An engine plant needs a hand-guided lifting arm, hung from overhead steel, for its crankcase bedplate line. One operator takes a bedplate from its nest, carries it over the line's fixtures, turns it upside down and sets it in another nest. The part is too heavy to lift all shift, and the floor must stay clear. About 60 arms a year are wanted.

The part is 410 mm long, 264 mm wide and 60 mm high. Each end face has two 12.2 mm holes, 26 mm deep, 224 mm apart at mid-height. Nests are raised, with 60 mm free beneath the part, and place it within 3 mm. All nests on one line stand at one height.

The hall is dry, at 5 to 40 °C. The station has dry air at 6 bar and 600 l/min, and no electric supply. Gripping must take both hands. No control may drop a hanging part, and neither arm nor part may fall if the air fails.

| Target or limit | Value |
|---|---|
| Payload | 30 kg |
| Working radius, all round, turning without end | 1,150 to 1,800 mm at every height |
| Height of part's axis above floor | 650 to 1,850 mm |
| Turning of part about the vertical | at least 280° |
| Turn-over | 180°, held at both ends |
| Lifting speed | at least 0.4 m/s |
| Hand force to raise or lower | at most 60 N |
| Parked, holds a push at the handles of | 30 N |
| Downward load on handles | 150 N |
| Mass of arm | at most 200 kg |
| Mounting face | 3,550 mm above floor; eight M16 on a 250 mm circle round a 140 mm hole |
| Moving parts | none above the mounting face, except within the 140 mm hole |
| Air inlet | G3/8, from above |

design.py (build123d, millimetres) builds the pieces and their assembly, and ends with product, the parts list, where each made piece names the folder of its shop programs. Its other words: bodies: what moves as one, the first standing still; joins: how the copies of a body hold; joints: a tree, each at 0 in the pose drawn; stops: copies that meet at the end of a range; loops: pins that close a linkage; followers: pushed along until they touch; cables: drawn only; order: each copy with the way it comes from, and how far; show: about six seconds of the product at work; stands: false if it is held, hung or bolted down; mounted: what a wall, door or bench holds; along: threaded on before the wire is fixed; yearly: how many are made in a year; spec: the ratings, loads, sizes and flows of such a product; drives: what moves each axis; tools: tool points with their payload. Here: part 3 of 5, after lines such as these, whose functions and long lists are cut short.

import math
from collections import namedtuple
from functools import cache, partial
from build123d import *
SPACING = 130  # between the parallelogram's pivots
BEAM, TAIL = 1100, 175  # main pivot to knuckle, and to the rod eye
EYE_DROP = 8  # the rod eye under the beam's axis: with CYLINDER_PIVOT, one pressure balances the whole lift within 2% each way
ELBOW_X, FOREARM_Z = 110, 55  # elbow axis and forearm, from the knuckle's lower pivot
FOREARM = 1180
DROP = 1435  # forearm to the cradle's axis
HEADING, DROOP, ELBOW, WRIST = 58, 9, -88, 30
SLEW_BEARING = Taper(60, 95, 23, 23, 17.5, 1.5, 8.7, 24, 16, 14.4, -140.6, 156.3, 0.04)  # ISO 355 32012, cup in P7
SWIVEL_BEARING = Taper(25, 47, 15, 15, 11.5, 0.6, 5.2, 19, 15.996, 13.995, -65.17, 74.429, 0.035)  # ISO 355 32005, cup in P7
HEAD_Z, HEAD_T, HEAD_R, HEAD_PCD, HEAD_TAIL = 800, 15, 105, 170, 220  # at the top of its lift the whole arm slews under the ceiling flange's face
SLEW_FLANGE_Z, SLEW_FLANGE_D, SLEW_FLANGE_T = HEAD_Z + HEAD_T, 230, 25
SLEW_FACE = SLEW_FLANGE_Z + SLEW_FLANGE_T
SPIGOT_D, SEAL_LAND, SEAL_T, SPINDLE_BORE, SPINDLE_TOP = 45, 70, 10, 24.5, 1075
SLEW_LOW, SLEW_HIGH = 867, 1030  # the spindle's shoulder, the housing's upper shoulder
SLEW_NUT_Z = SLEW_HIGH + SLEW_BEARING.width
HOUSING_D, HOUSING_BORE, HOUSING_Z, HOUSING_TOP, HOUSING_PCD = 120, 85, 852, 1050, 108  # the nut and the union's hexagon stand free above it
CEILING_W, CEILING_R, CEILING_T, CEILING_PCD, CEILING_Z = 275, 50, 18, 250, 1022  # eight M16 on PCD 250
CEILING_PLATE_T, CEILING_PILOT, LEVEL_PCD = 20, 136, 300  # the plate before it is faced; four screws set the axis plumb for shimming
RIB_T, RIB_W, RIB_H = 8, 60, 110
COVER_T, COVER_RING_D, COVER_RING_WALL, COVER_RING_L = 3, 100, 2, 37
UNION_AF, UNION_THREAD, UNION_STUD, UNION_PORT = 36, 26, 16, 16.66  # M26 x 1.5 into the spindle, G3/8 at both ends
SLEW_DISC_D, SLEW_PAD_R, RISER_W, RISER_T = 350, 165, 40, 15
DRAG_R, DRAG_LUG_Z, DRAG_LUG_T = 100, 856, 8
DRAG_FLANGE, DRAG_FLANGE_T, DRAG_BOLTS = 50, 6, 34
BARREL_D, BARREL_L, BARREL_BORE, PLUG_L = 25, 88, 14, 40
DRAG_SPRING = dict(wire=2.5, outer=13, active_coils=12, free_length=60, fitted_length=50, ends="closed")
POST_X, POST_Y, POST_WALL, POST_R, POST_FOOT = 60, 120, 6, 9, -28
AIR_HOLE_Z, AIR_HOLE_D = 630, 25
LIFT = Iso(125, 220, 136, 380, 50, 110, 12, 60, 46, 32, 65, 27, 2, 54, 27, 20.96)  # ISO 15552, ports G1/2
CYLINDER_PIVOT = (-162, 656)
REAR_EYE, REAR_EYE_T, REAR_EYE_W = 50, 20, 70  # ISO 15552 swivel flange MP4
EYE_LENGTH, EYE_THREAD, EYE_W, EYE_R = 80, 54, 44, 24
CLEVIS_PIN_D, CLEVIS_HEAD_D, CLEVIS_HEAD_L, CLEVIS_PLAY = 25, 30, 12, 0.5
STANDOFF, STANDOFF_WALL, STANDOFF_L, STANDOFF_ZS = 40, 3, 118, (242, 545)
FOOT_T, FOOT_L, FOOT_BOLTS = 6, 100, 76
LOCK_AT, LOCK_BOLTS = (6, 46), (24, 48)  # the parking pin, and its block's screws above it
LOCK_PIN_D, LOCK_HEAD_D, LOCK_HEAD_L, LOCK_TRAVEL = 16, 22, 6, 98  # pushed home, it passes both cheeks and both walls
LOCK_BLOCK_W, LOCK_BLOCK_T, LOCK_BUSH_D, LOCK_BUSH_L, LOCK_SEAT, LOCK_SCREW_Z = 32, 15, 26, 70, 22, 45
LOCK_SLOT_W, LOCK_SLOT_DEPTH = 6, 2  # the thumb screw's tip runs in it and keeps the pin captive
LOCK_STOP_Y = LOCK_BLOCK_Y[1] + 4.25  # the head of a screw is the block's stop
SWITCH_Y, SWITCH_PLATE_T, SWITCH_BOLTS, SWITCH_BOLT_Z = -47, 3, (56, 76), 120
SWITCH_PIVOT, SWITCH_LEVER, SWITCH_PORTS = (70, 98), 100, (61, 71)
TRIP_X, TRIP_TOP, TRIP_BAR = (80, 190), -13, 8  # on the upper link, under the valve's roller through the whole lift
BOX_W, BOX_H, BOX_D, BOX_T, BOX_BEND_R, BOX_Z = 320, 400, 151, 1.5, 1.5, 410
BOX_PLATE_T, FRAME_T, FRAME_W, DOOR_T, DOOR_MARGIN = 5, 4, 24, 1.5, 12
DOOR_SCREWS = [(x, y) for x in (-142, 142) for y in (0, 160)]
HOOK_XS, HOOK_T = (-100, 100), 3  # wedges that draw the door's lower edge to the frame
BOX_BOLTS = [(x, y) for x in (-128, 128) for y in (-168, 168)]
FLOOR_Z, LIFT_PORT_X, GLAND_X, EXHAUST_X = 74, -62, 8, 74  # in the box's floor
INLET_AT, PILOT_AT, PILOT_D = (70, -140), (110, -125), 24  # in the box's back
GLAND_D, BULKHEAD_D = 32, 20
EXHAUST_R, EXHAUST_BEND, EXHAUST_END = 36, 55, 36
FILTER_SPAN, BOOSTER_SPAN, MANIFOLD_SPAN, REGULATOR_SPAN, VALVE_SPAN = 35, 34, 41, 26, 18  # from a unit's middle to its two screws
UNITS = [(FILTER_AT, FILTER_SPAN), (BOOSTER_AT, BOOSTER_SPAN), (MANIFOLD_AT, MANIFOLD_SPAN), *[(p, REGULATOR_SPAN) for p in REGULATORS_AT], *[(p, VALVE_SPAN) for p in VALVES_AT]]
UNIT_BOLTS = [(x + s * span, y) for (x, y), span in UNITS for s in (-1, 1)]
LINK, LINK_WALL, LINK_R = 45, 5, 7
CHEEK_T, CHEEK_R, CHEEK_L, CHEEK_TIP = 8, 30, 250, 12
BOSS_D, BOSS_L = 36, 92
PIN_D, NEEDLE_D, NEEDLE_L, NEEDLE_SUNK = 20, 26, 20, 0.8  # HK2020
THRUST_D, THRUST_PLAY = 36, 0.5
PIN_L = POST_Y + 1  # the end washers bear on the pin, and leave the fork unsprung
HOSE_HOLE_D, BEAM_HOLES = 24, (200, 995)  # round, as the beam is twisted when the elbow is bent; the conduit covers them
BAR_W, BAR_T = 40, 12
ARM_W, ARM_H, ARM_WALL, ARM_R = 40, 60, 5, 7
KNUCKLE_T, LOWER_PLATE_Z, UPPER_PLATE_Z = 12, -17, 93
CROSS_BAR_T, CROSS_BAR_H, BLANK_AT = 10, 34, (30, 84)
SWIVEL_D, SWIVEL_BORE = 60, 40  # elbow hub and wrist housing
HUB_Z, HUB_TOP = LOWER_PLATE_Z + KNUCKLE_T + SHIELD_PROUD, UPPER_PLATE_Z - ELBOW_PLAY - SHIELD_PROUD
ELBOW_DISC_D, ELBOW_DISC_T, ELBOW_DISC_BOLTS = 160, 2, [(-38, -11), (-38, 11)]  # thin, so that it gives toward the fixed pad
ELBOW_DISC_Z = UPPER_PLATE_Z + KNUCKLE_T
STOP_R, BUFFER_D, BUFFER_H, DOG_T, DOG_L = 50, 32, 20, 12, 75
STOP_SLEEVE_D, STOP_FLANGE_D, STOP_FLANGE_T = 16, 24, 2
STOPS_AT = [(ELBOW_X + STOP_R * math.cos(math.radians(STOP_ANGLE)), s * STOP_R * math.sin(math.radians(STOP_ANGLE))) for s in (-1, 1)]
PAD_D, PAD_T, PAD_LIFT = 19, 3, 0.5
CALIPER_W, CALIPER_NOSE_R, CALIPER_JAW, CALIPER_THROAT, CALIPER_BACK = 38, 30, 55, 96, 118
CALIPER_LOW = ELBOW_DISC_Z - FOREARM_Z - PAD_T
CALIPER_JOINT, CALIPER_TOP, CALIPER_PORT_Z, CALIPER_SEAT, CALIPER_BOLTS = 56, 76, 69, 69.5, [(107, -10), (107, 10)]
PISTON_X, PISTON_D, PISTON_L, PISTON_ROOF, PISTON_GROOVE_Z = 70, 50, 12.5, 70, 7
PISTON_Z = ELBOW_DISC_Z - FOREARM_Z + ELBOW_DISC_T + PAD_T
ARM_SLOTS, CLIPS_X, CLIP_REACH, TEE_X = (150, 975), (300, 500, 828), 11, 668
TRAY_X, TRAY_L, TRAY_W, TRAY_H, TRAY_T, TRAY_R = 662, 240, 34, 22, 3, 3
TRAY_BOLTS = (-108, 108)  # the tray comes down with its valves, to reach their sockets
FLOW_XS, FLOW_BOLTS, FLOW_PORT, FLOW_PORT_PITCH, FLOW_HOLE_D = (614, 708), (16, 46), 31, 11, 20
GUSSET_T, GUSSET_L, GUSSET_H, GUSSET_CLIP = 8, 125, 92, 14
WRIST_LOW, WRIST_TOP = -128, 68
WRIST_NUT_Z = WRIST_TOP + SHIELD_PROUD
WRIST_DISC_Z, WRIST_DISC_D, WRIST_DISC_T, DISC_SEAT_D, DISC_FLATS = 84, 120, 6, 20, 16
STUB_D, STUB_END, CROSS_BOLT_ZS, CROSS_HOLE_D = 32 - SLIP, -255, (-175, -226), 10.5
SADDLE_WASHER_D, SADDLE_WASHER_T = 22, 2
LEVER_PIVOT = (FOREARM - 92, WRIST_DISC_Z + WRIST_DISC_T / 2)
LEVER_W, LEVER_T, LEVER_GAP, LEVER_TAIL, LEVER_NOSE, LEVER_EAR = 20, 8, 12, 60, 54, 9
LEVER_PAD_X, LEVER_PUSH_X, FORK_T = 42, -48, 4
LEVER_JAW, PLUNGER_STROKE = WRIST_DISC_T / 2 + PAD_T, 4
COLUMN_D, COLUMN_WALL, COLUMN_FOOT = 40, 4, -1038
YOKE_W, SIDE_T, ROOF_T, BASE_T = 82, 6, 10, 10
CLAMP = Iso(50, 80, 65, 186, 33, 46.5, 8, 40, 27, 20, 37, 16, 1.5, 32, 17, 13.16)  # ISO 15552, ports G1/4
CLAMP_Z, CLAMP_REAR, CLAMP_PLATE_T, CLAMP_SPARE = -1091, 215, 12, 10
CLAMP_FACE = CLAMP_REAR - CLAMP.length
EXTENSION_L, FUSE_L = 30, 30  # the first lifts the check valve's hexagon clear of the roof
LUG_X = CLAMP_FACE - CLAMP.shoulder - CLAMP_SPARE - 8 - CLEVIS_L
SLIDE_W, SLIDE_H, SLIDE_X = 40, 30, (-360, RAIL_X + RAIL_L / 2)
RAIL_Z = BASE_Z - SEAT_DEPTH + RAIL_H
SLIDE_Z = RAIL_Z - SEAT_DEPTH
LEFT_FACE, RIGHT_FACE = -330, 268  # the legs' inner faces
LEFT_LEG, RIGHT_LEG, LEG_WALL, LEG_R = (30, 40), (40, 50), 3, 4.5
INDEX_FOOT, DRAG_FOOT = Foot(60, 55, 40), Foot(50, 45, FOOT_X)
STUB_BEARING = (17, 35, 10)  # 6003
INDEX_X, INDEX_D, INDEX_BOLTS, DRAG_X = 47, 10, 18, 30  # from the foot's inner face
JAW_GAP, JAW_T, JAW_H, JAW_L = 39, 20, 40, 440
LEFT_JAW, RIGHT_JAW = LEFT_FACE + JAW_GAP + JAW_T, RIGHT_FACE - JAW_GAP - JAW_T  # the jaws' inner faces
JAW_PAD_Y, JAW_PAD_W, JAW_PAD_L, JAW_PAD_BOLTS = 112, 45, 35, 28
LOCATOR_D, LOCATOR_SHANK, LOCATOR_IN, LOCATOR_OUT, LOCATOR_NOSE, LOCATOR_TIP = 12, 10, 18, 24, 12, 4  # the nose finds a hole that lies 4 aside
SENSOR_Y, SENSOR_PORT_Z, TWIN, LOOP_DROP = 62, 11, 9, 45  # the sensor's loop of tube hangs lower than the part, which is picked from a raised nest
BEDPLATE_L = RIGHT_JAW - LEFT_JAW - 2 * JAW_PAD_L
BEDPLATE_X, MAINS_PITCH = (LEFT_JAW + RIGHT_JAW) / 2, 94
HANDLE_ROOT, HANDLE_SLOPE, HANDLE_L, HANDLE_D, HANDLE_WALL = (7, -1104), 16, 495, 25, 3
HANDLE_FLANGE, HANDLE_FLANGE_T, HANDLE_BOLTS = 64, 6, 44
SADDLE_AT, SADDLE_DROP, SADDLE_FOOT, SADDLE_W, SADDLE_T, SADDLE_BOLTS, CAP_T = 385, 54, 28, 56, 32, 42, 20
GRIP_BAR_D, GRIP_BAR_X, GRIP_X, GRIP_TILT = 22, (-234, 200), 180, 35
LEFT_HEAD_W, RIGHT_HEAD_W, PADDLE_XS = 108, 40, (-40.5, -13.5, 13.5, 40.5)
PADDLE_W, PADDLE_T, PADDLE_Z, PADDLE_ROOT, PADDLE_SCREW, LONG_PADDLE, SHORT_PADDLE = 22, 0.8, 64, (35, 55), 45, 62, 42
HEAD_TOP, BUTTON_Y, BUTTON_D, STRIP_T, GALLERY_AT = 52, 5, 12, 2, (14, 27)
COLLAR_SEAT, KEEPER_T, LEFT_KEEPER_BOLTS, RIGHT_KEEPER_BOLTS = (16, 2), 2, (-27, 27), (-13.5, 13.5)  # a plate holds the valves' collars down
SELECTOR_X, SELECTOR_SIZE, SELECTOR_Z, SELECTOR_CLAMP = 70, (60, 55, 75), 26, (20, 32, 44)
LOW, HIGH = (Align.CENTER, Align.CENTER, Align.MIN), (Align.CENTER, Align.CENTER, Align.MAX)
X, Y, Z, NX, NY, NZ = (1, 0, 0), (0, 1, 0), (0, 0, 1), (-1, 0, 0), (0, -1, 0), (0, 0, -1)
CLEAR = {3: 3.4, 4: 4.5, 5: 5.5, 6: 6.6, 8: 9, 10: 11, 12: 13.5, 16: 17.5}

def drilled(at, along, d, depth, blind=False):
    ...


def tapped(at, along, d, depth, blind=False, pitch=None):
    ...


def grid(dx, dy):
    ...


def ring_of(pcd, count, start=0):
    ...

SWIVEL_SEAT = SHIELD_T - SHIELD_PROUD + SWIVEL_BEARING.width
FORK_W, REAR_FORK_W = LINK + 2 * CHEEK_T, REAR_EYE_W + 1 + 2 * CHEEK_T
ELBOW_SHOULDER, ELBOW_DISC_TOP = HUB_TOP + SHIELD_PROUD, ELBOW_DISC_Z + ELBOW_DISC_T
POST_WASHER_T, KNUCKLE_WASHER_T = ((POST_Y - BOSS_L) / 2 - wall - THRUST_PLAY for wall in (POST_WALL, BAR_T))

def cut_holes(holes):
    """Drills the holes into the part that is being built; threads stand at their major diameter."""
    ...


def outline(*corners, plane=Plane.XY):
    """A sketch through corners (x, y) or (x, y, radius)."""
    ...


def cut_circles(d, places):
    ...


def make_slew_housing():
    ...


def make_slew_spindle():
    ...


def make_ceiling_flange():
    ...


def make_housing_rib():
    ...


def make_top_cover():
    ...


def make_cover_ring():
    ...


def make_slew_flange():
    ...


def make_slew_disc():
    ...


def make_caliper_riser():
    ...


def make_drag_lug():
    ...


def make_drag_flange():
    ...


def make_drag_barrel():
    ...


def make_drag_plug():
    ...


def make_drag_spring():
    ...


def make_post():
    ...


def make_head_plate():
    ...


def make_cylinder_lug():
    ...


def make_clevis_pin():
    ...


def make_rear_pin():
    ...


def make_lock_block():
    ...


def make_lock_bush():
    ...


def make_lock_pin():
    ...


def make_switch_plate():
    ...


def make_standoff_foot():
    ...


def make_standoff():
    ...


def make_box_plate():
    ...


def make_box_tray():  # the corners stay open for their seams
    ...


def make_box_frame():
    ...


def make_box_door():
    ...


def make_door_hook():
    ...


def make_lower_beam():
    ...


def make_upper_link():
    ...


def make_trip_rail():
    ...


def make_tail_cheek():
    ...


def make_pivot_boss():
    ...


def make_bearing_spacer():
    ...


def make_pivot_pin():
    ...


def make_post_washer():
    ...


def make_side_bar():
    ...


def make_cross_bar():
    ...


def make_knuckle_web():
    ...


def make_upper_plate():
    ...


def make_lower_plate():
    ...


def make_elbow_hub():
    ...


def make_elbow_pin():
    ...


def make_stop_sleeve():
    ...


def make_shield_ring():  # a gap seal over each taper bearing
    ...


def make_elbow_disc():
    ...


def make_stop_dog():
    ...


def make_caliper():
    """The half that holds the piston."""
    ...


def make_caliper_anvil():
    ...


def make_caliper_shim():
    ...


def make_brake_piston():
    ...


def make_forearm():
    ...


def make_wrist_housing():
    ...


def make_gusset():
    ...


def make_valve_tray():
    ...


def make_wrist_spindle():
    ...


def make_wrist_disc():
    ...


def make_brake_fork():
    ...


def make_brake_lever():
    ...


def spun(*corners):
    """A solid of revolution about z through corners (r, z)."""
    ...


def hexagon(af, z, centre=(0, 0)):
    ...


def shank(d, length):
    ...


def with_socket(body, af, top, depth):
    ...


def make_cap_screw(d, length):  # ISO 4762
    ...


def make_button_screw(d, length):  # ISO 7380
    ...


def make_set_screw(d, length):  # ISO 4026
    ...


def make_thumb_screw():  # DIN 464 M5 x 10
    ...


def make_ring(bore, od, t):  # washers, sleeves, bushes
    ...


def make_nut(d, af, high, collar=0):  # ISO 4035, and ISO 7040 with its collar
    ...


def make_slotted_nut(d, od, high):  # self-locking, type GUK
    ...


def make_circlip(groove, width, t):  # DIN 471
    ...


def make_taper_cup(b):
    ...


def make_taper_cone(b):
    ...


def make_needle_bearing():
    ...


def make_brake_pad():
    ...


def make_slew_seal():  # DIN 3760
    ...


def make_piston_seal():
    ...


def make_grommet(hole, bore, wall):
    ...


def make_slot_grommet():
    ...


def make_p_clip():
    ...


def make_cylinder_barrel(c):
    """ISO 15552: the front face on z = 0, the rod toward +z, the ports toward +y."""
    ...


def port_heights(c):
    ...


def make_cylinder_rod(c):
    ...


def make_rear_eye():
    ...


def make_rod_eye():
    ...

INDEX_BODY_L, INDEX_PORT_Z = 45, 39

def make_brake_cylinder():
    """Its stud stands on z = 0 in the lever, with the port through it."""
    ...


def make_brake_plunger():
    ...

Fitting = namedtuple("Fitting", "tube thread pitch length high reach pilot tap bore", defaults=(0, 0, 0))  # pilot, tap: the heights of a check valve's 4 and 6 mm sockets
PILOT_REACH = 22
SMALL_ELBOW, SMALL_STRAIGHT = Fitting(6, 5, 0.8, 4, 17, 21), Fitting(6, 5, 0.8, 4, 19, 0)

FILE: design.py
LIFT_CHECK, CLAMP_CHECK, CLAMP_ELBOW = Fitting(12, LIFT.port, 1.814, 10, 34, 42, 60, 14), Fitting(6, CLAMP.port, 1.337, 8, 44, 0, 18), Fitting(6, CLAMP.port, 1.337, 8, 20, 26)
TEE, UNION_FITTING = Fitting(6, 12, 1, 6, 11, 20), Fitting(12, UNION_PORT, 1.337, 9, 26, 0, bore=10.1)
TAP_REACH = 28


@cache
def make_fitting(f, tee=False):
    """A push-in fitting on z = 0: straight up to its height, or with an arm toward +x."""
    body = max(f.tube + 5, f.thread + 2)
    with BuildPart() as fitting:
        Cylinder(f.thread / 2, f.length, align=HIGH)
        extrude(hexagon(f.thread + 3, 0), 4)
        if f.reach:
            Cylinder(min(body, f.thread + 2.6) / 2, f.high + body / 2 - 2, align=LOW)
            for way in (X, NX) if tee else (X,):
                with Locations(Plane((0, 0, f.high), z_dir=way)):
                    add(spun((0, 0 if tee else -f.tube / 2 - 2), (f.tube / 2 + 2.9, 0 if tee else -f.tube / 2 - 2), (f.tube / 2 + 2.9, f.reach - 3), (f.tube / 2 + 1.5, f.reach - 3), (f.tube / 2 + 2.5, f.reach), (0, f.reach)))
            cut_holes([drilled((0, 0, f.high), way, f.tube + 0.1, f.reach) for way in ((X, NX) if tee else (X,))])
        else:
            add(spun((0, 4), (body / 2, 4), (body / 2, f.high - 15), (f.tube / 2 + 2.9, f.high - 14), (f.tube / 2 + 2.9, f.high - 3), (f.tube / 2 + 1.5, f.high - 3), (f.tube / 2 + 2.5, f.high), (0, f.high)) if f.high > 30 else
                spun((0, 4), (body / 2, 4), (body / 2, f.high - 3), (f.tube / 2 + 1.5, f.high - 3), (f.tube / 2 + 2.5, f.high), (0, f.high)))
            cut_holes([drilled((0, 0, f.high), NZ, f.tube + 0.1, 14)])
        if f.pilot:
            with Locations(Plane((0, 0, f.pilot), z_dir=NZ) if f.reach else Plane((0, PILOT_REACH, f.pilot), z_dir=NY)):
                Cylinder(4.5, 18, align=LOW)
                Cylinder(2.05, 11, align=LOW, mode=Mode.SUBTRACT)
        if f.tap:
            with Locations(Plane((0, -TAP_REACH, f.tap), z_dir=Y)):
                Cylinder(5.5, 20, align=LOW)
                Cylinder(3.05, TAP_REACH, align=LOW, mode=Mode.SUBTRACT)
            with Locations(Plane((0, 8, f.high), z_dir=Y)):
                Cylinder(4, 9, align=LOW)  # the bleed button
        cut_holes([drilled((0, 0, -f.length), Z, f.bore or 0.5 * f.thread + 0.1, f.length + f.high)])
    return fitting.part


def make_nipple(f, af, high):
    """A hexagon with this fitting's stud under it and its port on top."""
    with BuildPart() as nipple:
        extrude(hexagon(af, 0), high)
        Cylinder(f.thread / 2, f.length, align=HIGH)
        cut_holes([drilled((0, 0, high), NZ, f.thread, f.length + 2), drilled((0, 0, high), NZ, 0.5 * f.thread + 0.1, high + f.length)])
    return nipple.part


SHUT_OFF_L = 48


def make_shut_off_valve():  # its stem sits in a bulkhead union
    with BuildPart() as valve:
        add(spun((0, -4), (6.01, -4), (6.01, 11), (10, 11), (10, SHUT_OFF_L - 3), (7.5, SHUT_OFF_L - 3), (8.5, SHUT_OFF_L), (0, SHUT_OFF_L)))
        with Locations(Plane((0, 0, 25), z_dir=X)):
            Cylinder(9, 20, align=LOW)
        with BuildSketch(Plane((20, 0, 25), x_dir=Z, z_dir=X)):
            SlotOverall(26, 7)
        extrude(amount=14)
        cut_holes([drilled((28, -4, 25), Y, 6.5, 8), drilled((0, 0, SHUT_OFF_L), NZ, 12.1, 14), drilled((0, 0, -4), Z, 9, SHUT_OFF_L)])  # the padlock's eye, the socket, the passage
    return valve.part


def make_exhaust_tube():
    with BuildPart() as tube:
        with BuildLine(Plane.XZ) as path:
            stem = Line((0, -14), (0, 0))
            arc = JernArc(stem @ 1, stem % 1, EXHAUST_R, -EXHAUST_BEND)
            PolarLine(arc @ 1, EXHAUST_END, 90 - EXHAUST_BEND)
        with BuildSketch(Plane.XY.offset(-14)):
            Circle(6.01)
            Circle(4, mode=Mode.SUBTRACT)
        sweep(path=path.line)
    return tube.part


def make_silencer():
    return spun((0, 12), (6, 12), (6, 0), (8.5, 0), (8.5, 22), (4, 42), (0, 42))


def make_breather():
    return with_socket(spun(*shank(LIFT.port, 9), (0, 0)), 8, 0, 3)


@cache
def make_bulkhead(thread, hose, af, proud):
    """A bulkhead union or conduit gland: its hexagon stands on z = 0, its thread goes through the wall."""
    with BuildPart() as union:
        extrude(hexagon(af, 0), 4)
        add(spun((0, -14), (thread / 2, -14), (thread / 2, 0), (af / 2 - 2, 0), (af / 2 - 2, proud - 1), (af / 2 - 3, proud), (0, proud)))
        Cylinder(hose / 2, 100, mode=Mode.SUBTRACT)
    return union.part


def make_union_rotor():
    with BuildPart() as rotor:
        extrude(hexagon(30, 0), 6)
        add(spun((0, -UNION_STUD), (UNION_THREAD / 2, -UNION_STUD), (UNION_THREAD / 2, 0), (9, 0), (9, 14), (13, 14), (13, 26), (9, 26), (9, 40), (0, 40)))
        cut_holes([drilled((0, 0, 40), NZ, 12.1, 40 + UNION_STUD), drilled((0, 0, -UNION_STUD), Z, UNION_PORT, 11)])
    return rotor.part


def make_union_stator():  # the air inlet, G3/8
    with BuildPart() as stator:
        extrude(hexagon(UNION_AF, 7), 50)
        cut_holes([drilled((0, 0, 7), Z, 18.06, 34), drilled((0, 0, 13.97), Z, 26.06, 12.06), drilled((0, 0, 57), NZ, UNION_PORT, 16)])
    return stator.part


def unit_foot(span, screw=5):
    with BuildSketch() as sketch:
        RectangleRounded(2 * span + 12, 16, 3)
        cut_circles(CLEAR[screw], [(-span, 0), (span, 0)])
    return sketch.sketch


def add_sockets(ports):
    """Push-in sockets (x, y, top, tube) that face the door."""
    for x, y, top, tube in ports.values():
        with Locations((x, y, top)):
            Cylinder(tube / 2 + 2.5, 18, align=HIGH)
            Cylinder(tube / 2 + 0.05, 14, align=HIGH, mode=Mode.SUBTRACT)


def port_rows(**ports):
    """A valve's sockets, a row for each port; where a line branches, the port has a second socket, its name + "2"."""
    rows = {name: tubes if isinstance(tubes, tuple) else (tubes,) for name, tubes in ports.items()}
    return {name + "2" * i: (12 * (i - (len(tubes) - 1) / 2), 14 * ((len(rows) - 1) / 2 - k), 38, tube) for k, (name, tubes) in enumerate(rows.items()) for i, tube in enumerate(tubes)}


FILTER_PORTS = dict(inlet=(30, -22, 44, 12), out=(-30, -22, 44, 10))
REGULATOR_PORTS = dict(inlet=(21, -17, 34, 6), out=(-21, -17, 34, 6))
BOOSTER_PORTS = dict(inlet=(30, -22, 44, 10), out=(-30, -22, 44, 12), pilot=(0, -8, 68, 6), exhaust=(0, -38, 44, 12))
MANIFOLD_PORTS = dict(inlet=(22, 0, 34, 10), booster=(-22, 0, 34, 10), **{name: (16 * k - 24, -22, 34, 6) for k, name in enumerate(("empty", "loaded", "trunk", "stop"))})
SELECT_PORTS = port_rows(set=(4, 4), empty=(6, 6), out=6, loaded=6, reset=4)
INTERLOCK_PORTS = port_rows(sense=4, inlet=4, out=(4, 4))
CLAMPING_PORTS = port_rows(to_close=4, closing=6, inlet=6, opening=6, to_open=4)
STOP_PORTS = port_rows(inlet=6, out=(6, 4), pilot=(6, 6), release=4, released=4)
LOCK_UP_PORTS = port_rows(inlet=4, out=4)
LOWERING_PORTS = port_rows(drain=6, tap=(6, 4), pilot=(4, 4), inlet=4, out=4)
SHUTTLE_PORTS = port_rows(loaded=4, hands=4, out=4)
TWO_HAND_PORTS = port_rows(left=4, out=4, right=4)


def regulator(span, side, ports, knob=0, bowl=0):
    with BuildPart() as unit:
        extrude(unit_foot(span), 3)
        with Locations((0, -8, 0)):
            Box(side, side, side + 3, align=LOW)
        with Locations((0, -8, side + 3)):
            Cylinder(0.42 * side, 20 if knob else 8, align=LOW)  # gauge, or pilot dome
        with Locations(Plane((0, -8, side / 2 + 3), z_dir=Y)):
            if knob:
                add(spun((0, 0), (0.42 * side, 0), (0.42 * side, side / 2 + 8), (0.3 * side, side / 2 + 10), (0.3 * side, side / 2 + knob), (0, side / 2 + knob)))
            if bowl:
                add(spun((0, 0), (0.42 * side, 0), (0.42 * side, -side / 2 - bowl, 14), (4, -side / 2 - bowl), (4, -side / 2 - bowl - 10), (0, -side / 2 - bowl - 10)))
        add_sockets(ports)
    return unit.part


def valve_block(span, ports, width=24, high=30, screw=5):
    ys = [y for _, y, _, _ in ports.values()]
    with BuildPart() as unit:
        extrude(unit_foot(span, screw), 3)
        with Locations((0, (min(ys) + max(ys)) / 2, 0)):
            Box(width, max(ys) - min(ys) + 20, high, align=LOW)
        add_sockets(ports)
    return unit.part


def make_filter_regulator():
    return regulator(FILTER_SPAN, 50, FILTER_PORTS, knob=34, bowl=70)


def make_booster():
    return regulator(BOOSTER_SPAN, 50, BOOSTER_PORTS)


def make_balance_regulator():
    return regulator(REGULATOR_SPAN, 35, REGULATOR_PORTS, knob=40)


def make_manifold():
    return valve_block(MANIFOLD_SPAN, MANIFOLD_PORTS, 68, 26)


def make_selector_valve():
    return valve_block(VALVE_SPAN, SELECT_PORTS)


def make_interlock_valve():
    return valve_block(VALVE_SPAN, INTERLOCK_PORTS)


def make_clamp_valve():
    return valve_block(VALVE_SPAN, CLAMPING_PORTS)


def make_stop_valve():
    return valve_block(VALVE_SPAN, STOP_PORTS)


def make_lock_up_valve():
    return valve_block(VALVE_SPAN, LOCK_UP_PORTS)


def make_lowering_valve():
    return valve_block(VALVE_SPAN, LOWERING_PORTS)


def make_shuttle_valve():
    return valve_block(VALVE_SPAN, SHUTTLE_PORTS)


def make_two_hand_block():
    return valve_block(HANDLE_BOLTS / 2, TWO_HAND_PORTS, screw=6)


def make_flow_control():
    """Its top lies on z = 0 under the tray; the knob's axis is z."""
    with BuildPart() as body:
        with Locations((19, 0, 0)):
            Box(62, 22, 10, align=HIGH)
        cut_holes([*[drilled((x, 0, 0), NZ, CLEAR[3], 10) for x in FLOW_BOLTS], *[drilled((FLOW_PORT + s * FLOW_PORT_PITCH / 2, 0, 0), NZ, 6.1, 8) for s in (-1, 1)], drilled((0, 0, -10), Z, 6, 8)])
    return body.part


def make_flow_knob():
    with BuildPart() as knob:
        add(spun((0, -2), (3.01, -2), (3.01, -10), (11, -10), (11, -28, 2), (0, -28)))
        with PolarLocations(11.4, 12):
            Cylinder(1, 30, align=HIGH, mode=Mode.SUBTRACT)
    return knob.part


SWITCH_T = 12
SWITCH_HOLES = [tapped((x, SWITCH_BOLT_Z, SWITCH_T), NZ, 5, 9) for x in SWITCH_BOLTS]


def make_height_valve():
    with BuildPart() as body:
        extrude(outline((SWITCH_BOLTS[0] - 7, 90, 4), (SWITCH_BOLTS[1] + 7, 90, 4), (SWITCH_BOLTS[1] + 7, 140, 2), (SWITCH_BOLTS[0] - 7, 140, 2)), SWITCH_T)
        cut_holes([*SWITCH_HOLES, drilled((*SWITCH_PIVOT, 0), Z, 6.06, SWITCH_T), *[drilled((x, 140, SWITCH_T / 2), NY, 4.1, 10) for x in SWITCH_PORTS]])
    return body.part


def make_height_lever():
    with BuildPart() as lever:
        with BuildSketch(Plane.XY.offset(-2.5)):
            with Locations((SWITCH_LEVER / 2, 0)):
                SlotCenterToCenter(SWITCH_LEVER, 12)
        extrude(amount=2)
        with Locations((0, 0, -1)):
            Cylinder(3, SWITCH_T, align=LOW)
        with Locations((SWITCH_LEVER, 0, -2.5)):
            Cylinder(8, 8, align=HIGH)  # rides on the trip rail
    return lever.part


SENSOR_REACH = BEDPLATE_X - 2 * MAINS_PITCH - 12 - LEFT_JAW + JAW_T


def make_part_sensor():
    with BuildPart() as valve:
        add(spun((0, -SENSOR_REACH), (2.5, -SENSOR_REACH), (2.5, -JAW_T - 8), (5, -JAW_T - 8), (5, 0), (10, 0), (10, 24), (0, 24)))
        with BuildSketch(Plane.YZ):
            with Locations((0, SENSOR_PORT_Z)):
                SlotOverall(15, 9)
        extrude(amount=22)
        cut_holes([drilled((22, y, SENSOR_PORT_Z), NX, 4.1, 12) for y in (-3, 3)])
    return valve.part


@cache
def make_button_valve():
    top, (collar, sunk) = PADDLE_Z - HEAD_TOP, COLLAR_SEAT
    with BuildPart() as valve:
        add(spun((0, -14), (BUTTON_D / 2 - 0.5, -14), (BUTTON_D / 2, -13), (BUTTON_D / 2, -sunk), (collar / 2, -sunk), (collar / 2, 0), (5.5, 0), (5.5, 4), (2.5, 4), (2.5, top - 1), (1.5, top), (0, top)))
        with Locations((0, -3, -14), (0, 3, -14)):
            Cylinder(1.4, 4, align=HIGH)  # barbs, in and out
    return valve.part


def make_selector_box():
    w, d, h = SELECTOR_SIZE
    with BuildPart() as box:
        Box(w, d, h, align=LOW)
        fillet(box.edges().filter_by(Axis.Y), 5)
        with Locations((0, 14 - d / 2, h / 2)):
            Box(w + 2, 0.8, h + 2, mode=Mode.SUBTRACT)  # the lid's seam
            Box(w - 1.6, 0.8, h - 8)
        with Locations((0, -d / 2, h - 13)):
            Box(w - 16, 1.6, 14)  # legend plate
        cut_holes([drilled((0, 0, 0), Z, 6, 14), drilled((0, -d / 2, h / 2 - 4), Y, 22, 20), drilled((0, d / 2, h - 14), NY, 10.2, 12)])
    return box.part


def make_selector_knob():
    with BuildPart() as knob:
        add(spun((0, -18), (10.95, -18), (10.95, 0), (16, 0), (16, 8, 2), (0, 8)))
        with BuildSketch(Plane.XY.offset(8)):
            SlotOverall(31, 9, rotation=40)
        extrude(amount=14)
    return knob.part


def make_bedplate():
    """The workpiece: two rails and five main-bearing bulkheads, joint face up."""
    mains = [k * MAINS_PITCH for k in range(-2, 3)]
    with BuildPart() as bedplate:
        for side in (-1, 1):
            extrude(outline(*[(side * y, z) for y, z in ((92, 30), (132, 30), (132, 20), (126, 16), (126, -14), (132, -16), (132, -22), (99, -22), (99, 18))], plane=Plane.YZ), BEDPLATE_L / 2, both=True)
        for x in mains:
            extrude(outline((-104, 29), (-104, -10), (-52, -10), (-34, -30), (34, -30), (52, -10), (104, -10), (104, 29), plane=Plane.YZ.offset(x)), 12, both=True)
            with Locations((x, 0, 30)):
                Box(24, 104, 4, align=HIGH)
                Cylinder(32, 24, rotation=(0, 90, 0), mode=Mode.SUBTRACT)
        cut_holes([drilled((x, y, 30), NZ, 11, 62) for x in mains for y in (-44, 44)] + [drilled((x + MAINS_PITCH / 2, y, 30), NZ, 8, 14) for x in mains[:-1] for y in (-116, 116)])
        cut_holes([drilled((s * BEDPLATE_L / 2, y, 0), (-s, 0, 0), LOCATOR_D + 0.2, LOCATOR_OUT + 2) for s in (-1, 1) for y in (-JAW_PAD_Y, JAW_PAD_Y)])
    return bedplate.part


# ================================================================ where things stand
def at(frame, point=(0, 0, 0), z=Z, x=None):
    """A place in a frame, with its z (and x) along the given ways."""
    return frame * Plane(point, x_dir=x or (X if not z[0] else Y), z_dir=z).location


def upright(frame, y, x=0, z=0):
    """For a plate drawn in x and z: it lies from y toward -y."""
    return at(frame, (x, y, z), NY)


def point(frame, *p):
    return [round(v, 3) for v in (frame * Pos(*p)).position]


def way(frame, direction):
    return [round(v, 5) for v in (frame * Pos(*direction)).position - frame.position]


PIVOT_Z = BEAM * math.sin(math.radians(DROOP)) - FOREARM_Z + DROP + LOOP_DROP + TWIN + 15.7  # z = 0 lies just under the cradle, about 900 above the shop's floor
MOUNT = POST = Pos(0, 0, PIVOT_Z) * Rot(0, 0, HEADING)
LOWER = POST * Rot(0, DROOP, 0)
UPPER = POST * Pos(0, 0, SPACING) * Rot(0, DROOP, 0)
KNUCKLE = LOWER * Pos(BEAM, 0, 0) * Rot(0, -DROOP, 0)
ELBOW_AXIS = KNUCKLE * Pos(ELBOW_X, 0, 0)
HUB = ELBOW_AXIS * Rot(0, 0, ELBOW)
ARM = HUB * Pos(0, 0, FOREARM_Z)
WRIST_AXIS = ARM * Pos(FOREARM, 0, 0)
TOOL = WRIST_AXIS * Rot(0, 0, WRIST)

TO_EYE = (Rot(0, DROOP, 0) * Pos(-TAIL, 0, -EYE_DROP)).position - Vector(CYLINDER_PIVOT[0], 0, CYLINDER_PIVOT[1])
BARREL = at(POST, (CYLINDER_PIVOT[0], 0, CYLINDER_PIVOT[1]), tuple(TO_EYE.normalized()), NY) * Pos(0, 0, REAR_EYE + LIFT.length)
EYE_Z = LIFT.shoulder + LIFT.stud_length - EYE_THREAD
LIFT_OUT = TO_EYE.length - REAR_EYE - LIFT.length - EYE_Z - EYE_LENGTH
LIFT_ROD = BARREL * Pos(0, 0, LIFT_OUT)
REAR = at(BARREL, (0, 0, -LIFT.length), NZ)
LIFT_PORTS = [at(BARREL, (0, LIFT.side / 2, z), Y) for z in port_heights(LIFT)]
LIFT_VALVE = LIFT_PORTS[1] * Pos(0, 0, FUSE_L)
CLEVIS_PINS = [at(POST, (CYLINDER_PIVOT[0], -REAR_FORK_W / 2, CYLINDER_PIVOT[1]), Y), at(LOWER, (-TAIL, -FORK_W / 2, -EYE_DROP), Y)]
PIVOTS = [at(frame, (0, 0, z), Y) for frame in (POST, KNUCKLE) for z in (0, SPACING)]
PIVOT_ENDS = [pivot * turn for pivot in PIVOTS for turn in (Rot(0, 0, 0), Rot(180, 0, 0))]  # far side, near side
LOCK = upright(POST, -POST_Y / 2, *LOCK_AT)
LOCK_SCREW = at(LOCK, (LOCK_PIN_D / 2 - LOCK_SLOT_DEPTH + 10, 0, LOCK_SCREW_Z), X)
SWITCH = upright(POST, SWITCH_Y + SWITCH_T)
STANDOFFS = [upright(POST, -POST_Y / 2, 0, z) for z in STANDOFF_ZS]
BOX = upright(POST, -POST_Y / 2 - FOOT_T - STANDOFF_L - BOX_PLATE_T, 0, BOX_Z)
UNIT_PLACES = [BOX * Pos(x, y, BOX_T) for (x, y), _ in UNITS]
BULKHEADS = [at(BOX, (LIFT_PORT_X, -BOX_H / 2, FLOOR_Z), NY), at(BOX, (EXHAUST_X, -BOX_H / 2, FLOOR_Z), NY), at(BOX, (*INLET_AT, 0), NZ)]
GLAND = at(BOX, (GLAND_X, -BOX_H / 2, FLOOR_Z), NY)
SWIVELS = [at(HUB, (0, 0, HUB_Z + SWIVEL_SEAT), NZ), HUB * Pos(0, 0, HUB_TOP - SWIVEL_SEAT), at(WRIST_AXIS, (0, 0, WRIST_LOW + SWIVEL_SEAT), NZ), WRIST_AXIS * Pos(0, 0, WRIST_TOP - SWIVEL_SEAT)]
SLEWS = [at(MOUNT, (0, 0, SLEW_LOW + SLEW_BEARING.width), NZ), MOUNT * Pos(0, 0, SLEW_HIGH)]
LEVERS = [ARM * Pos(LEVER_PIVOT[0], 0, LEVER_PIVOT[1]) * Rot(turn, 0, 0) for turn in (0, 180)]
BRAKE_CYLINDER = LEVERS[0] * Pos(LEVER_PUSH_X, 0, LEVER_GAP)
WRIST_ELBOW = BRAKE_CYLINDER * Pos(0, 0, LEVER_T) * Rot(0, 0, 180)
STOPS = [KNUCKLE * Pos(x, y, LOWER_PLATE_Z + KNUCKLE_T) for x, y in STOPS_AT]
SLEW_CALIPER = POST * Rot(0, 0, 180) * Pos(SLEW_PAD_R - PISTON_X, 0, HEAD_Z + HEAD_T + RISER_T - ARM_H / 2)
CALIPERS = [ARM, SLEW_CALIPER]
CALIPER_PORTS = [at(frame, (CALIPER_BACK, 0, CALIPER_PORT_Z), X) for frame in CALIPERS]
ARM_TEE = ARM * Pos(TEE_X, -CLIP_REACH / 2, ARM_H / 2)
FLOWS = [ARM * Pos(x, 0, -ARM_H / 2 - TRAY_H) for x in FLOW_XS]
CROSS_BOLTS = [at(TOOL, (0, 0, z), heading, Z) for z, heading in zip(CROSS_BOLT_ZS, (X, NY))]
CROSS_SEAT = COLUMN_D / 2 + SADDLE_WASHER_T

CLAMP_BARREL = at(TOOL, (CLAMP_FACE, 0, CLAMP_Z), NX, NY)
CLAMP_ROD = CLAMP_BARREL * Pos(0, 0, CLAMP_SPARE)
CLAMP_PORTS = [at(CLAMP_BARREL, (0, CLAMP.side / 2, z), Y) for z in port_heights(CLAMP)]
CLAMP_VALVE = CLAMP_PORTS[0] * Pos(0, 0, EXTENSION_L)
TWO_HAND = at(TOOL, (HANDLE_ROOT[0], YOKE_W / 2, HANDLE_ROOT[1] - HANDLE_BOLTS / 2), Y)
FORK_PIN = at(TOOL, (LUG_X, -16, CLAMP_Z), Y)
RAIL = at(TOOL, (0, 0, RAIL_Z), NZ)
LEFT_FOOT, RIGHT_FOOT = TOOL * Pos(LEFT_FACE, 0, -DROP) * Rot(0, 0, 180), TOOL * Pos(RIGHT_FACE, 0, -DROP)
STUBS = [at(TOOL, (LEFT_FACE + JAW_GAP, 0, -DROP), NX, NY), at(TOOL, (RIGHT_FACE - JAW_GAP, 0, -DROP), X, NY)]
JAW_FACES = [at(stub, (0, 0, -JAW_T), NZ) for stub in STUBS]
STUB_SEATS = [stub * Pos(0, 0, JAW_GAP + z) for stub, foot in zip(STUBS, (INDEX_FOOT, DRAG_FOOT)) for z in (0, foot.span - STUB_BEARING[2])]
INDEX = at(LEFT_FOOT, (INDEX_X, 0, INDEX_FOOT.over + INDEX_BODY_L), NZ)
INDEX_ELBOW = at(INDEX, (0, -14.5, INDEX_PORT_Z), NY, NZ)
DRAGS = [MOUNT * Pos(DRAG_R, 0, DRAG_LUG_Z + DRAG_LUG_T), at(RIGHT_FOOT, (DRAG_X, -DRAG_FOOT.width / 2, 0), NY)]
DRAG_TIPS = [DRAGS[0] * Pos(0, 0, SLEW_FACE - DRAG_LUG_Z - DRAG_LUG_T), DRAGS[1] * Pos(0, 0, (STUB_BEARING[0] - DRAG_FOOT.width) / 2)]
HANDLE_FACE = upright(TOOL, -YOKE_W / 2, *HANDLE_ROOT)
HANDLE = HANDLE_FACE * Pos(0, 0, HANDLE_FLANGE_T) * Rot(HANDLE_SLOPE, 0, 0)
SADDLE = HANDLE * Pos(0, 0, SADDLE_AT)
BAR_LEVEL = SADDLE * Pos(0, -SADDLE_DROP, 0) * Rot(-90 - HANDLE_SLOPE, 0, 0)
GRIP_BAR = BAR_LEVEL * Rot(GRIP_TILT, 0, 0)
GRIPS = [GRIP_BAR * Pos(s * GRIP_X, 0, 0) for s in (-1, 1)]

BUTTONS = [GRIPS[0] * Pos(x, 0, 0) for x in PADDLE_XS] + [GRIPS[1]]
GRIP_SIDES = [(grip, s, w) for grip, w in zip(GRIPS, (LEFT_HEAD_W, RIGHT_HEAD_W)) for s in (-1, 1)]
SELECTOR = BAR_LEVEL * Pos(SELECTOR_X, 0, 0)
EXHAUST = at(POST, (EXHAUST_X, -POST_Y / 2 - FOOT_T - STANDOFF_L - BOX_PLATE_T - FLOOR_Z, BOX_Z - BOX_H / 2 - 10), NZ, (-0.8, 0.6, 0))
SILENCER = EXHAUST * Pos(EXHAUST_R, 0, 0) * Rot(0, EXHAUST_BEND, 0) * Pos(-EXHAUST_R, 0, EXHAUST_END - 12)
HOSE_HOLES, HOSE_SLOTS = [LOWER * Pos(x, 0, -LINK / 2) for x in BEAM_HOLES], [ARM * Pos(x, 0, -ARM_H / 2) for x in ARM_SLOTS]
LOOP_TIE = at(STUBS[0], (SENSOR_Y, 0, 19), Z, NY)
COLUMN_TIES = [TOOL * Pos(0, 0, z) * Rot(0, 0, turn) for z, turn in ((-380, -45), (-690, -70), (-985, -100))]
LEG_TIES = [at(TOOL, (-318, 0, SLIDE_Z + SLIDE_H / 2), X, Z), at(TOOL, (-205, 0, SLIDE_Z + SLIDE_H / 2), X, Z), *[at(TOOL, (LEFT_FACE - LEFT_LEG[0] / 2, 0, z), Z, NX) for z in (-1175, -1305)]]
HANDLE_TIES = [HANDLE * Pos(0, 0, z) * Rot(0, 0, 50) for z in (45, 250)]

if __name__ == "__main__":
    assembly = Compound(children=[
        MOUNT * make_slew_housing(),  # Slew housing-1
        MOUNT * Pos(0, 0, CEILING_Z) * make_ceiling_flange(),  # Ceiling flange-1
        *[upright(MOUNT * Rot(0, 0, 45 + 90 * k), RIB_T / 2, HOUSING_D / 2, CEILING_Z) * make_housing_rib() for k in range(4)],  # Housing rib
        MOUNT * Pos(0, 0, DRAG_LUG_Z) * make_drag_lug(),  # Drag lug-1
        *[at(MOUNT, (x, y, CEILING_Z + CEILING_T - 25), NZ) * make_set_screw(12, 25) for x, y in ring_of(LEVEL_PCD, 4, 45)],  # Level screw
        MOUNT * Pos(0, 0, HOUSING_TOP) * make_cover_ring(),  # Cover ring-1
        MOUNT * Pos(0, 0, HOUSING_TOP + COVER_RING_L) * make_top_cover(),  # Top cover-1
        *[MOUNT * Pos(x, y, HOUSING_TOP + COVER_RING_L + COVER_T) * make_cap_screw(5, 50) for x, y in ring_of(HOUSING_PCD, 3)],  # Cover screw
        MOUNT * Pos(0, 0, HOUSING_Z - ELBOW_DISC_T) * make_slew_disc(),  # Slew disc-1
        *[at(MOUNT, (x, y, HOUSING_Z - ELBOW_DISC_T), NZ) * make_cap_screw(5, 10) for x, y in ring_of(HOUSING_PCD, 6)],  # Slew disc screw
        *[place * make_taper_cup(SLEW_BEARING) for place in SLEWS],  # Slew cup
        *[place * make_taper_cone(SLEW_BEARING) for place in SLEWS],  # Slew cone
        MOUNT * Pos(0, 0, HOUSING_Z + 2) * make_slew_seal(),  # Slew seal-1
        POST * make_slew_spindle(),  # Slew spindle-1
        POST * Pos(0, 0, SLEW_FLANGE_Z) * make_slew_flange(),  # Slew flange-1
        POST * Pos(0, 0, SLEW_NUT_Z) * make_slotted_nut(60, 80, 16),  # Slew nut-1
        POST * Pos(0, 0, SPINDLE_TOP) * make_union_rotor(),  # Union rotor-1
        MOUNT * Pos(0, 0, SPINDLE_TOP) * make_union_stator(),  # Union stator-1
        at(POST, (0, 0, SPINDLE_TOP - UNION_STUD), NZ) * make_fitting(UNION_FITTING),  # Union fitting-1
        *[place * make_drag_flange() for place in DRAGS],  # Drag flange
        *[place * Pos(0, 0, DRAG_FLANGE_T) * make_drag_barrel() for place in DRAGS],  # Drag barrel
        *[place * Pos(x, y, DRAG_FLANGE_T) * make_cap_screw(6, 14) for place in DRAGS for x, y in grid(DRAG_BOLTS, DRAG_BOLTS)],  # Drag bolt
        *[place * make_drag_plug() for place in DRAG_TIPS],  # Drag plug
        *[place * Pos(0, 0, PLUG_L) * make_drag_spring() for place in DRAG_TIPS],  # Drag spring
        *[place * Pos(0, 0, PLUG_L + DRAG_SPRING["fitted_length"] + 20) * make_set_screw(16, 20) for place in DRAG_TIPS],  # Drag screw

        POST * make_post(),  # Post-1
        POST * Pos(0, 0, HEAD_Z) * make_head_plate(),  # Head plate-1
        *[at(POST, (x, y, HEAD_Z), NZ) * make_cap_screw(12, 35) for x, y in ring_of(HEAD_PCD, 6)],  # Head screw
        SLEW_CALIPER * Pos(0, 0, ARM_H / 2 - RISER_T) * make_caliper_riser(),  # Caliper riser-1
        *[SLEW_CALIPER * Pos(x, y, CALIPER_SEAT) * make_cap_screw(6, 65) for x, y in CALIPER_BOLTS],  # Riser screw
        *[upright(POST, y) * make_cylinder_lug() for y in (CHEEK_T - REAR_FORK_W / 2, REAR_FORK_W / 2)],  # Cylinder lug
        upright(POST, SWITCH_Y) * make_switch_plate(),  # Switch plate-1
        SWITCH * make_height_valve(),  # Height valve-1
        SWITCH * Pos(*SWITCH_PIVOT) * make_height_lever(),  # Height lever-1
        *[SWITCH * Pos(x, SWITCH_BOLT_Z, SWITCH_T + SWITCH_PLATE_T) * make_cap_screw(5, 10) for x in SWITCH_BOLTS],  # Switch screw
        at(POST, (POST_X / 2, 0, AIR_HOLE_Z), NX) * make_grommet(AIR_HOLE_D, 17, POST_WALL),  # Grommet-1
        LOCK * make_lock_block(),  # Lock block-1
        LOCK * make_lock_bush(),  # Lock bush-1
        *[LOCK * Pos(0, y, LOCK_BLOCK_T) * make_cap_screw(5, 20) for y in LOCK_BOLTS],  # Lock screw
        *[place * make_cap_screw(5, 6) for place in (LOCK * Pos(0, LOCK_STOP_Y), at(LOCK, (-LOCK_SEAT / 2 - 6, 0, LOCK_BLOCK_T / 2), NX))],  # Block screw
        LOCK * Pos(0, 0, LOCK_TRAVEL - POST_Y) * make_lock_pin(),  # Lock pin-1
        LOCK_SCREW * make_thumb_screw(),  # Thumb screw-1

        *[place * make_standoff_foot() for place in STANDOFFS],  # Standoff foot
        *[place * Pos(0, 0, FOOT_T) * make_standoff() for place in STANDOFFS],  # Standoff
        *[place * Pos(0, s * FOOT_BOLTS / 2, FOOT_T) * make_cap_screw(6, 12) for place in STANDOFFS for s in (-1, 1)],  # Standoff screw
        BOX * Pos(0, 0, -BOX_PLATE_T) * make_box_plate(),  # Box plate-1
        BOX * make_box_tray(),  # Box tray-1
        *[BOX * Pos(x, y, BOX_T) * make_cap_screw(5, 6) for x, y in BOX_BOLTS],  # Box screw
        BOX * Pos(0, 0, BOX_D) * make_box_frame(),  # Box frame-1
        BOX * Pos(0, 0, BOX_D + FRAME_T) * make_box_door(),  # Box door-1
        *[at(BOX, (x - HOOK_T / 2, FRAME_W - BOX_H / 2, BOX_D + FRAME_T), X) * make_door_hook() for x in HOOK_XS],  # Door hook
        *[BOX * Pos(x, y, BOX_D + FRAME_T + DOOR_T) * make_button_screw(4, 6) for x, y in DOOR_SCREWS],  # Door screw
        UNIT_PLACES[0] * make_filter_regulator(),  # Filter regulator-1
        UNIT_PLACES[1] * make_booster(),  # Booster-1
        UNIT_PLACES[2] * make_manifold(),  # Manifold-1
        *[place * make_balance_regulator() for place in UNIT_PLACES[3:5]],  # Balance regulator
        UNIT_PLACES[5] * make_selector_valve(),  # Selector valve-1
        UNIT_PLACES[6] * make_interlock_valve(),  # Interlock valve-1
        UNIT_PLACES[7] * make_clamp_valve(),  # Clamp valve-1
        UNIT_PLACES[8] * make_stop_valve(),  # Stop valve-1
        UNIT_PLACES[9] * make_lock_up_valve(),  # Lock-up valve-1
        UNIT_PLACES[10] * make_lowering_valve(),  # Lowering valve-1
        UNIT_PLACES[11] * make_shuttle_valve(),  # Shuttle valve-1
        BULKHEADS[2] * make_shut_off_valve(),  # Shut-off valve-1
        *[BOX * Pos(x, y, BOX_T + 3) * make_cap_screw(5, 10) for x, y in UNIT_BOLTS],  # Unit screw
        *[place * make_bulkhead(BULKHEAD_D, 12, 24, 10) for place in BULKHEADS],  # Bulkhead
        *[at(place, (0, 0, -BOX_T), NZ) * make_nut(BULKHEAD_D, 24, 5) for place in BULKHEADS],  # Bulkhead nut
        BOX * Pos(*PILOT_AT) * make_grommet(PILOT_D, PILOT_D - 4, BOX_T),  # Small grommet-1
        EXHAUST * make_exhaust_tube(),  # Exhaust tube-1
        SILENCER * make_silencer(),  # Silencer-1
        GLAND * make_bulkhead(GLAND_D, 28, 36, 8),  # Conduit gland-1
        at(GLAND, (0, 0, -BOX_T), NZ) * make_nut(GLAND_D, 38, 6),  # Gland nut-1

        BARREL * make_cylinder_barrel(LIFT),  # Lift barrel-1
        LIFT_ROD * make_cylinder_rod(LIFT),  # Lift rod-1
        LIFT_ROD * Pos(0, 0, EYE_Z) * make_rod_eye(),  # Rod eye-1
        REAR * make_rear_eye(),  # Rear eye-1
        *[REAR * Pos(x, y, REAR_EYE_T) * make_cap_screw(12, 40) for x, y in grid(LIFT.screws, LIFT.screws)],  # Rear eye screw
        LIFT_PORTS[0] * make_breather(),  # Breather-1
        LIFT_PORTS[1] * make_nipple(LIFT_CHECK, 27, FUSE_L),  # Hose fuse-1
        LIFT_VALVE * make_fitting(LIFT_CHECK),  # Lift check valve-1
        CLEVIS_PINS[0] * make_rear_pin(),  # Rear pin-1
        CLEVIS_PINS[1] * make_clevis_pin(),  # Clevis pin-1
        *[place * Pos(0, 0, fork + CLEVIS_PLAY + 0.05) * make_circlip(23.9, 3, 1.2) for place, fork in zip(CLEVIS_PINS, (REAR_FORK_W, FORK_W))],  # Clevis clip

        LOWER * make_lower_beam(),  # Lower beam-1
        *[upright(LOWER, y) * make_tail_cheek() for y in (-LINK / 2, FORK_W / 2)],  # Tail cheek
        UPPER * make_upper_link(),  # Upper link-1
        UPPER * Pos(TRIP_X[0], -LINK / 2, TRIP_TOP) * make_trip_rail(),  # Trip rail-1
        *[place * make_pivot_boss() for place in PIVOTS],  # Pivot boss
        *[place * Pos(0, 0, BOSS_L / 2 - NEEDLE_L - NEEDLE_SUNK) * make_needle_bearing() for place in PIVOT_ENDS],  # Needle bearing
        *[place * make_bearing_spacer() for place in PIVOTS],  # Bearing spacer
        *[place * make_grommet(HOSE_HOLE_D, HOSE_HOLE_D - 4, LINK_WALL) for place in HOSE_HOLES],  # Beam grommet
        *[place * make_slot_grommet() for place in HOSE_SLOTS],  # Slot grommet
        *[place * make_pivot_pin() for place in PIVOTS],  # Pivot pin
        *[place * Pos(0, 0, BOSS_L / 2 + THRUST_PLAY / 2) * make_post_washer() for place in PIVOT_ENDS[:4]],  # Post washer
        *[place * Pos(0, 0, BOSS_L / 2 + THRUST_PLAY / 2) * make_ring(PIN_D + 0.25, THRUST_D, KNUCKLE_WASHER_T) for place in PIVOT_ENDS[4:]],  # Thrust washer
        *[place * Pos(0, 0, PIN_L / 2) * make_ring(8.4, 24, 2) for place in PIVOT_ENDS],  # Pin washer
        *[place * Pos(0, 0, PIN_L / 2 + 2) * make_button_screw(8, 16) for place in PIVOT_ENDS],  # Pin screw

        *[upright(KNUCKLE, y) * make_side_bar() for y in (BAR_T - POST_Y / 2, POST_Y / 2)],  # Side bar
        at(KNUCKLE, (BAR_W / 2 - CROSS_BAR_T, 0, 0), X) * make_cross_bar(),  # Cross bar-1
        at(KNUCKLE, (BAR_W / 2 - CROSS_BAR_T, *BLANK_AT), NX) * make_button_screw(8, 10),  # Blanking screw-1
        at(KNUCKLE, (BAR_W / 2, 0, 0), X) * make_knuckle_web(),  # Knuckle web-1
        KNUCKLE * Pos(0, 0, UPPER_PLATE_Z) * make_upper_plate(),  # Upper plate-1
        KNUCKLE * Pos(0, 0, LOWER_PLATE_Z) * make_lower_plate(),  # Lower plate-1
        *[place * make_stop_sleeve() for place in STOPS],  # Stop sleeve
        *[place * make_ring(STOP_SLEEVE_D, BUFFER_D, BUFFER_H) for place in STOPS],  # Elbow buffer
        *[place * Pos(0, 0, BUFFER_H + STOP_FLANGE_T) * make_button_screw(10, 35) for place in STOPS],  # Buffer screw
        ELBOW_AXIS * Pos(0, 0, ELBOW_DISC_Z) * make_elbow_disc(),  # Elbow disc-1
        *[ELBOW_AXIS * Pos(x, y, ELBOW_DISC_TOP) * make_button_screw(6, 12) for x, y in ELBOW_DISC_BOLTS],  # Elbow disc screw
        ELBOW_AXIS * make_elbow_pin(),  # Elbow pin-1
        at(ELBOW_AXIS, (0, 0, LOWER_PLATE_Z), NZ) * make_slotted_nut(25, 38, 10.5),  # Swivel nut-1
        WRIST_AXIS * Pos(0, 0, WRIST_NUT_Z) * make_slotted_nut(25, 38, 10.5),  # Swivel nut-2
        *[place * make_taper_cup(SWIVEL_BEARING) for place in SWIVELS],  # Swivel cup
        *[place * make_taper_cone(SWIVEL_BEARING) for place in SWIVELS],  # Swivel cone
        *[place * Pos(0, 0, SWIVEL_BEARING.width) * make_shield_ring() for place in SWIVELS],  # Shield ring

        HUB * make_elbow_hub(),  # Elbow hub-1
        upright(HUB, DOG_T / 2) * make_stop_dog(),  # Stop dog-1
        ARM * make_forearm(),  # Forearm-1
        WRIST_AXIS * make_wrist_housing(),  # Wrist housing-1
        upright(WRIST_AXIS, GUSSET_T / 2, -SWIVEL_D / 2, -ARM_H / 2) * make_gusset(),  # Gusset-1
        ARM * Pos(TRAY_X, 0, -ARM_H / 2 - TRAY_H) * make_valve_tray(),  # Valve tray-1
        *[at(ARM, (TRAY_X + x, 0, -ARM_H / 2 - TRAY_H), NZ) * make_cap_screw(5, 30) for x in TRAY_BOLTS],  # Tray screw
        *[place * make_flow_control() for place in FLOWS],  # Flow control
        *[place * make_flow_knob() for place in FLOWS],  # Flow knob
        *[at(place, (x, 0, -10), NZ) * make_cap_screw(3, 14) for place in FLOWS for x in FLOW_BOLTS],  # Flow screw
        *[ARM * Pos(x + FLOW_PORT, 0, -ARM_H / 2) * make_grommet(FLOW_HOLE_D, 16, ARM_WALL) for x in FLOW_XS],  # Arm grommet
        *[frame * Pos(0, 0, ARM_H / 2) * make_caliper_shim() for frame in CALIPERS],  # Caliper shim
        *[frame * make_caliper_anvil() for frame in CALIPERS],  # Caliper anvil
        *[frame * make_caliper() for frame in CALIPERS],  # Caliper
        *[ARM * Pos(x, y, CALIPER_SEAT) * make_cap_screw(6, 45) for x, y in CALIPER_BOLTS],  # Caliper screw
        *[frame * Pos(PISTON_X, 0, PISTON_Z) * make_brake_piston() for frame in CALIPERS],  # Brake piston
        *[frame * Pos(PISTON_X, 0, PISTON_Z + PISTON_GROOVE_Z + 1.3) * make_piston_seal() for frame in CALIPERS],  # Piston seal
        *[place * make_fitting(SMALL_STRAIGHT) for place in CALIPER_PORTS],  # Caliper fitting
        *[frame * Pos(PISTON_X, 0, z) * make_brake_pad() for frame in CALIPERS for z in (CALIPER_LOW, PISTON_Z - PAD_T)],  # Brake pad
        *[place * Pos(LEVER_PAD_X + 0.5, 0, LEVER_JAW - PAD_T) * make_brake_pad() for place in LEVERS],  # Brake pad
        *[ARM * Pos(x, -CLIP_REACH / 2, ARM_H / 2) * Rot(0, 0, 90) * make_p_clip() for x in CLIPS_X],  # Tube clip
        *[ARM * Pos(x, CLIP_REACH / 2, ARM_H / 2 + 2.4) * make_button_screw(4, 8) for x in CLIPS_X],  # Clip screw
        ARM_TEE * make_fitting(TEE, True),  # Brake tee-1
        *[upright(ARM, y) * make_brake_fork() for y in (-LEVER_W / 2 - 0.3, LEVER_W / 2 + 0.3 + FORK_T)],  # Brake fork
        *[place * make_brake_lever() for place in LEVERS],  # Brake lever
        at(LEVERS[0], (0, -LEVER_W / 2 - 0.3 - FORK_T, 0), NY) * make_cap_screw(8, 40),  # Lever bolt-1
        at(LEVERS[0], (0, LEVER_W / 2 + 0.3 + FORK_T, 0), Y) * make_nut(8, 13, 6.8, 2.4),  # Lever nut-1
        BRAKE_CYLINDER * make_brake_cylinder(),  # Brake cylinder-1
        BRAKE_CYLINDER * make_brake_plunger(),  # Brake plunger-1
        LEVERS[1] * Pos(LEVER_PUSH_X, 0, LEVER_GAP + 10) * make_set_screw(10, 10),  # Wear screw-1
        *[place * make_fitting(SMALL_ELBOW) for place in (WRIST_ELBOW, INDEX_ELBOW)],  # Air elbow

        TOOL * make_wrist_spindle(),  # Wrist spindle-1
        TOOL * Pos(0, 0, WRIST_DISC_Z) * make_wrist_disc(),  # Wrist disc-1
        TOOL * Pos(0, 0, WRIST_DISC_Z + WRIST_DISC_T) * make_ring(8.4, 24, 2),  # Pin washer
        TOOL * Pos(0, 0, WRIST_DISC_Z + WRIST_DISC_T + 2) * make_button_screw(8, 16),  # Pin screw
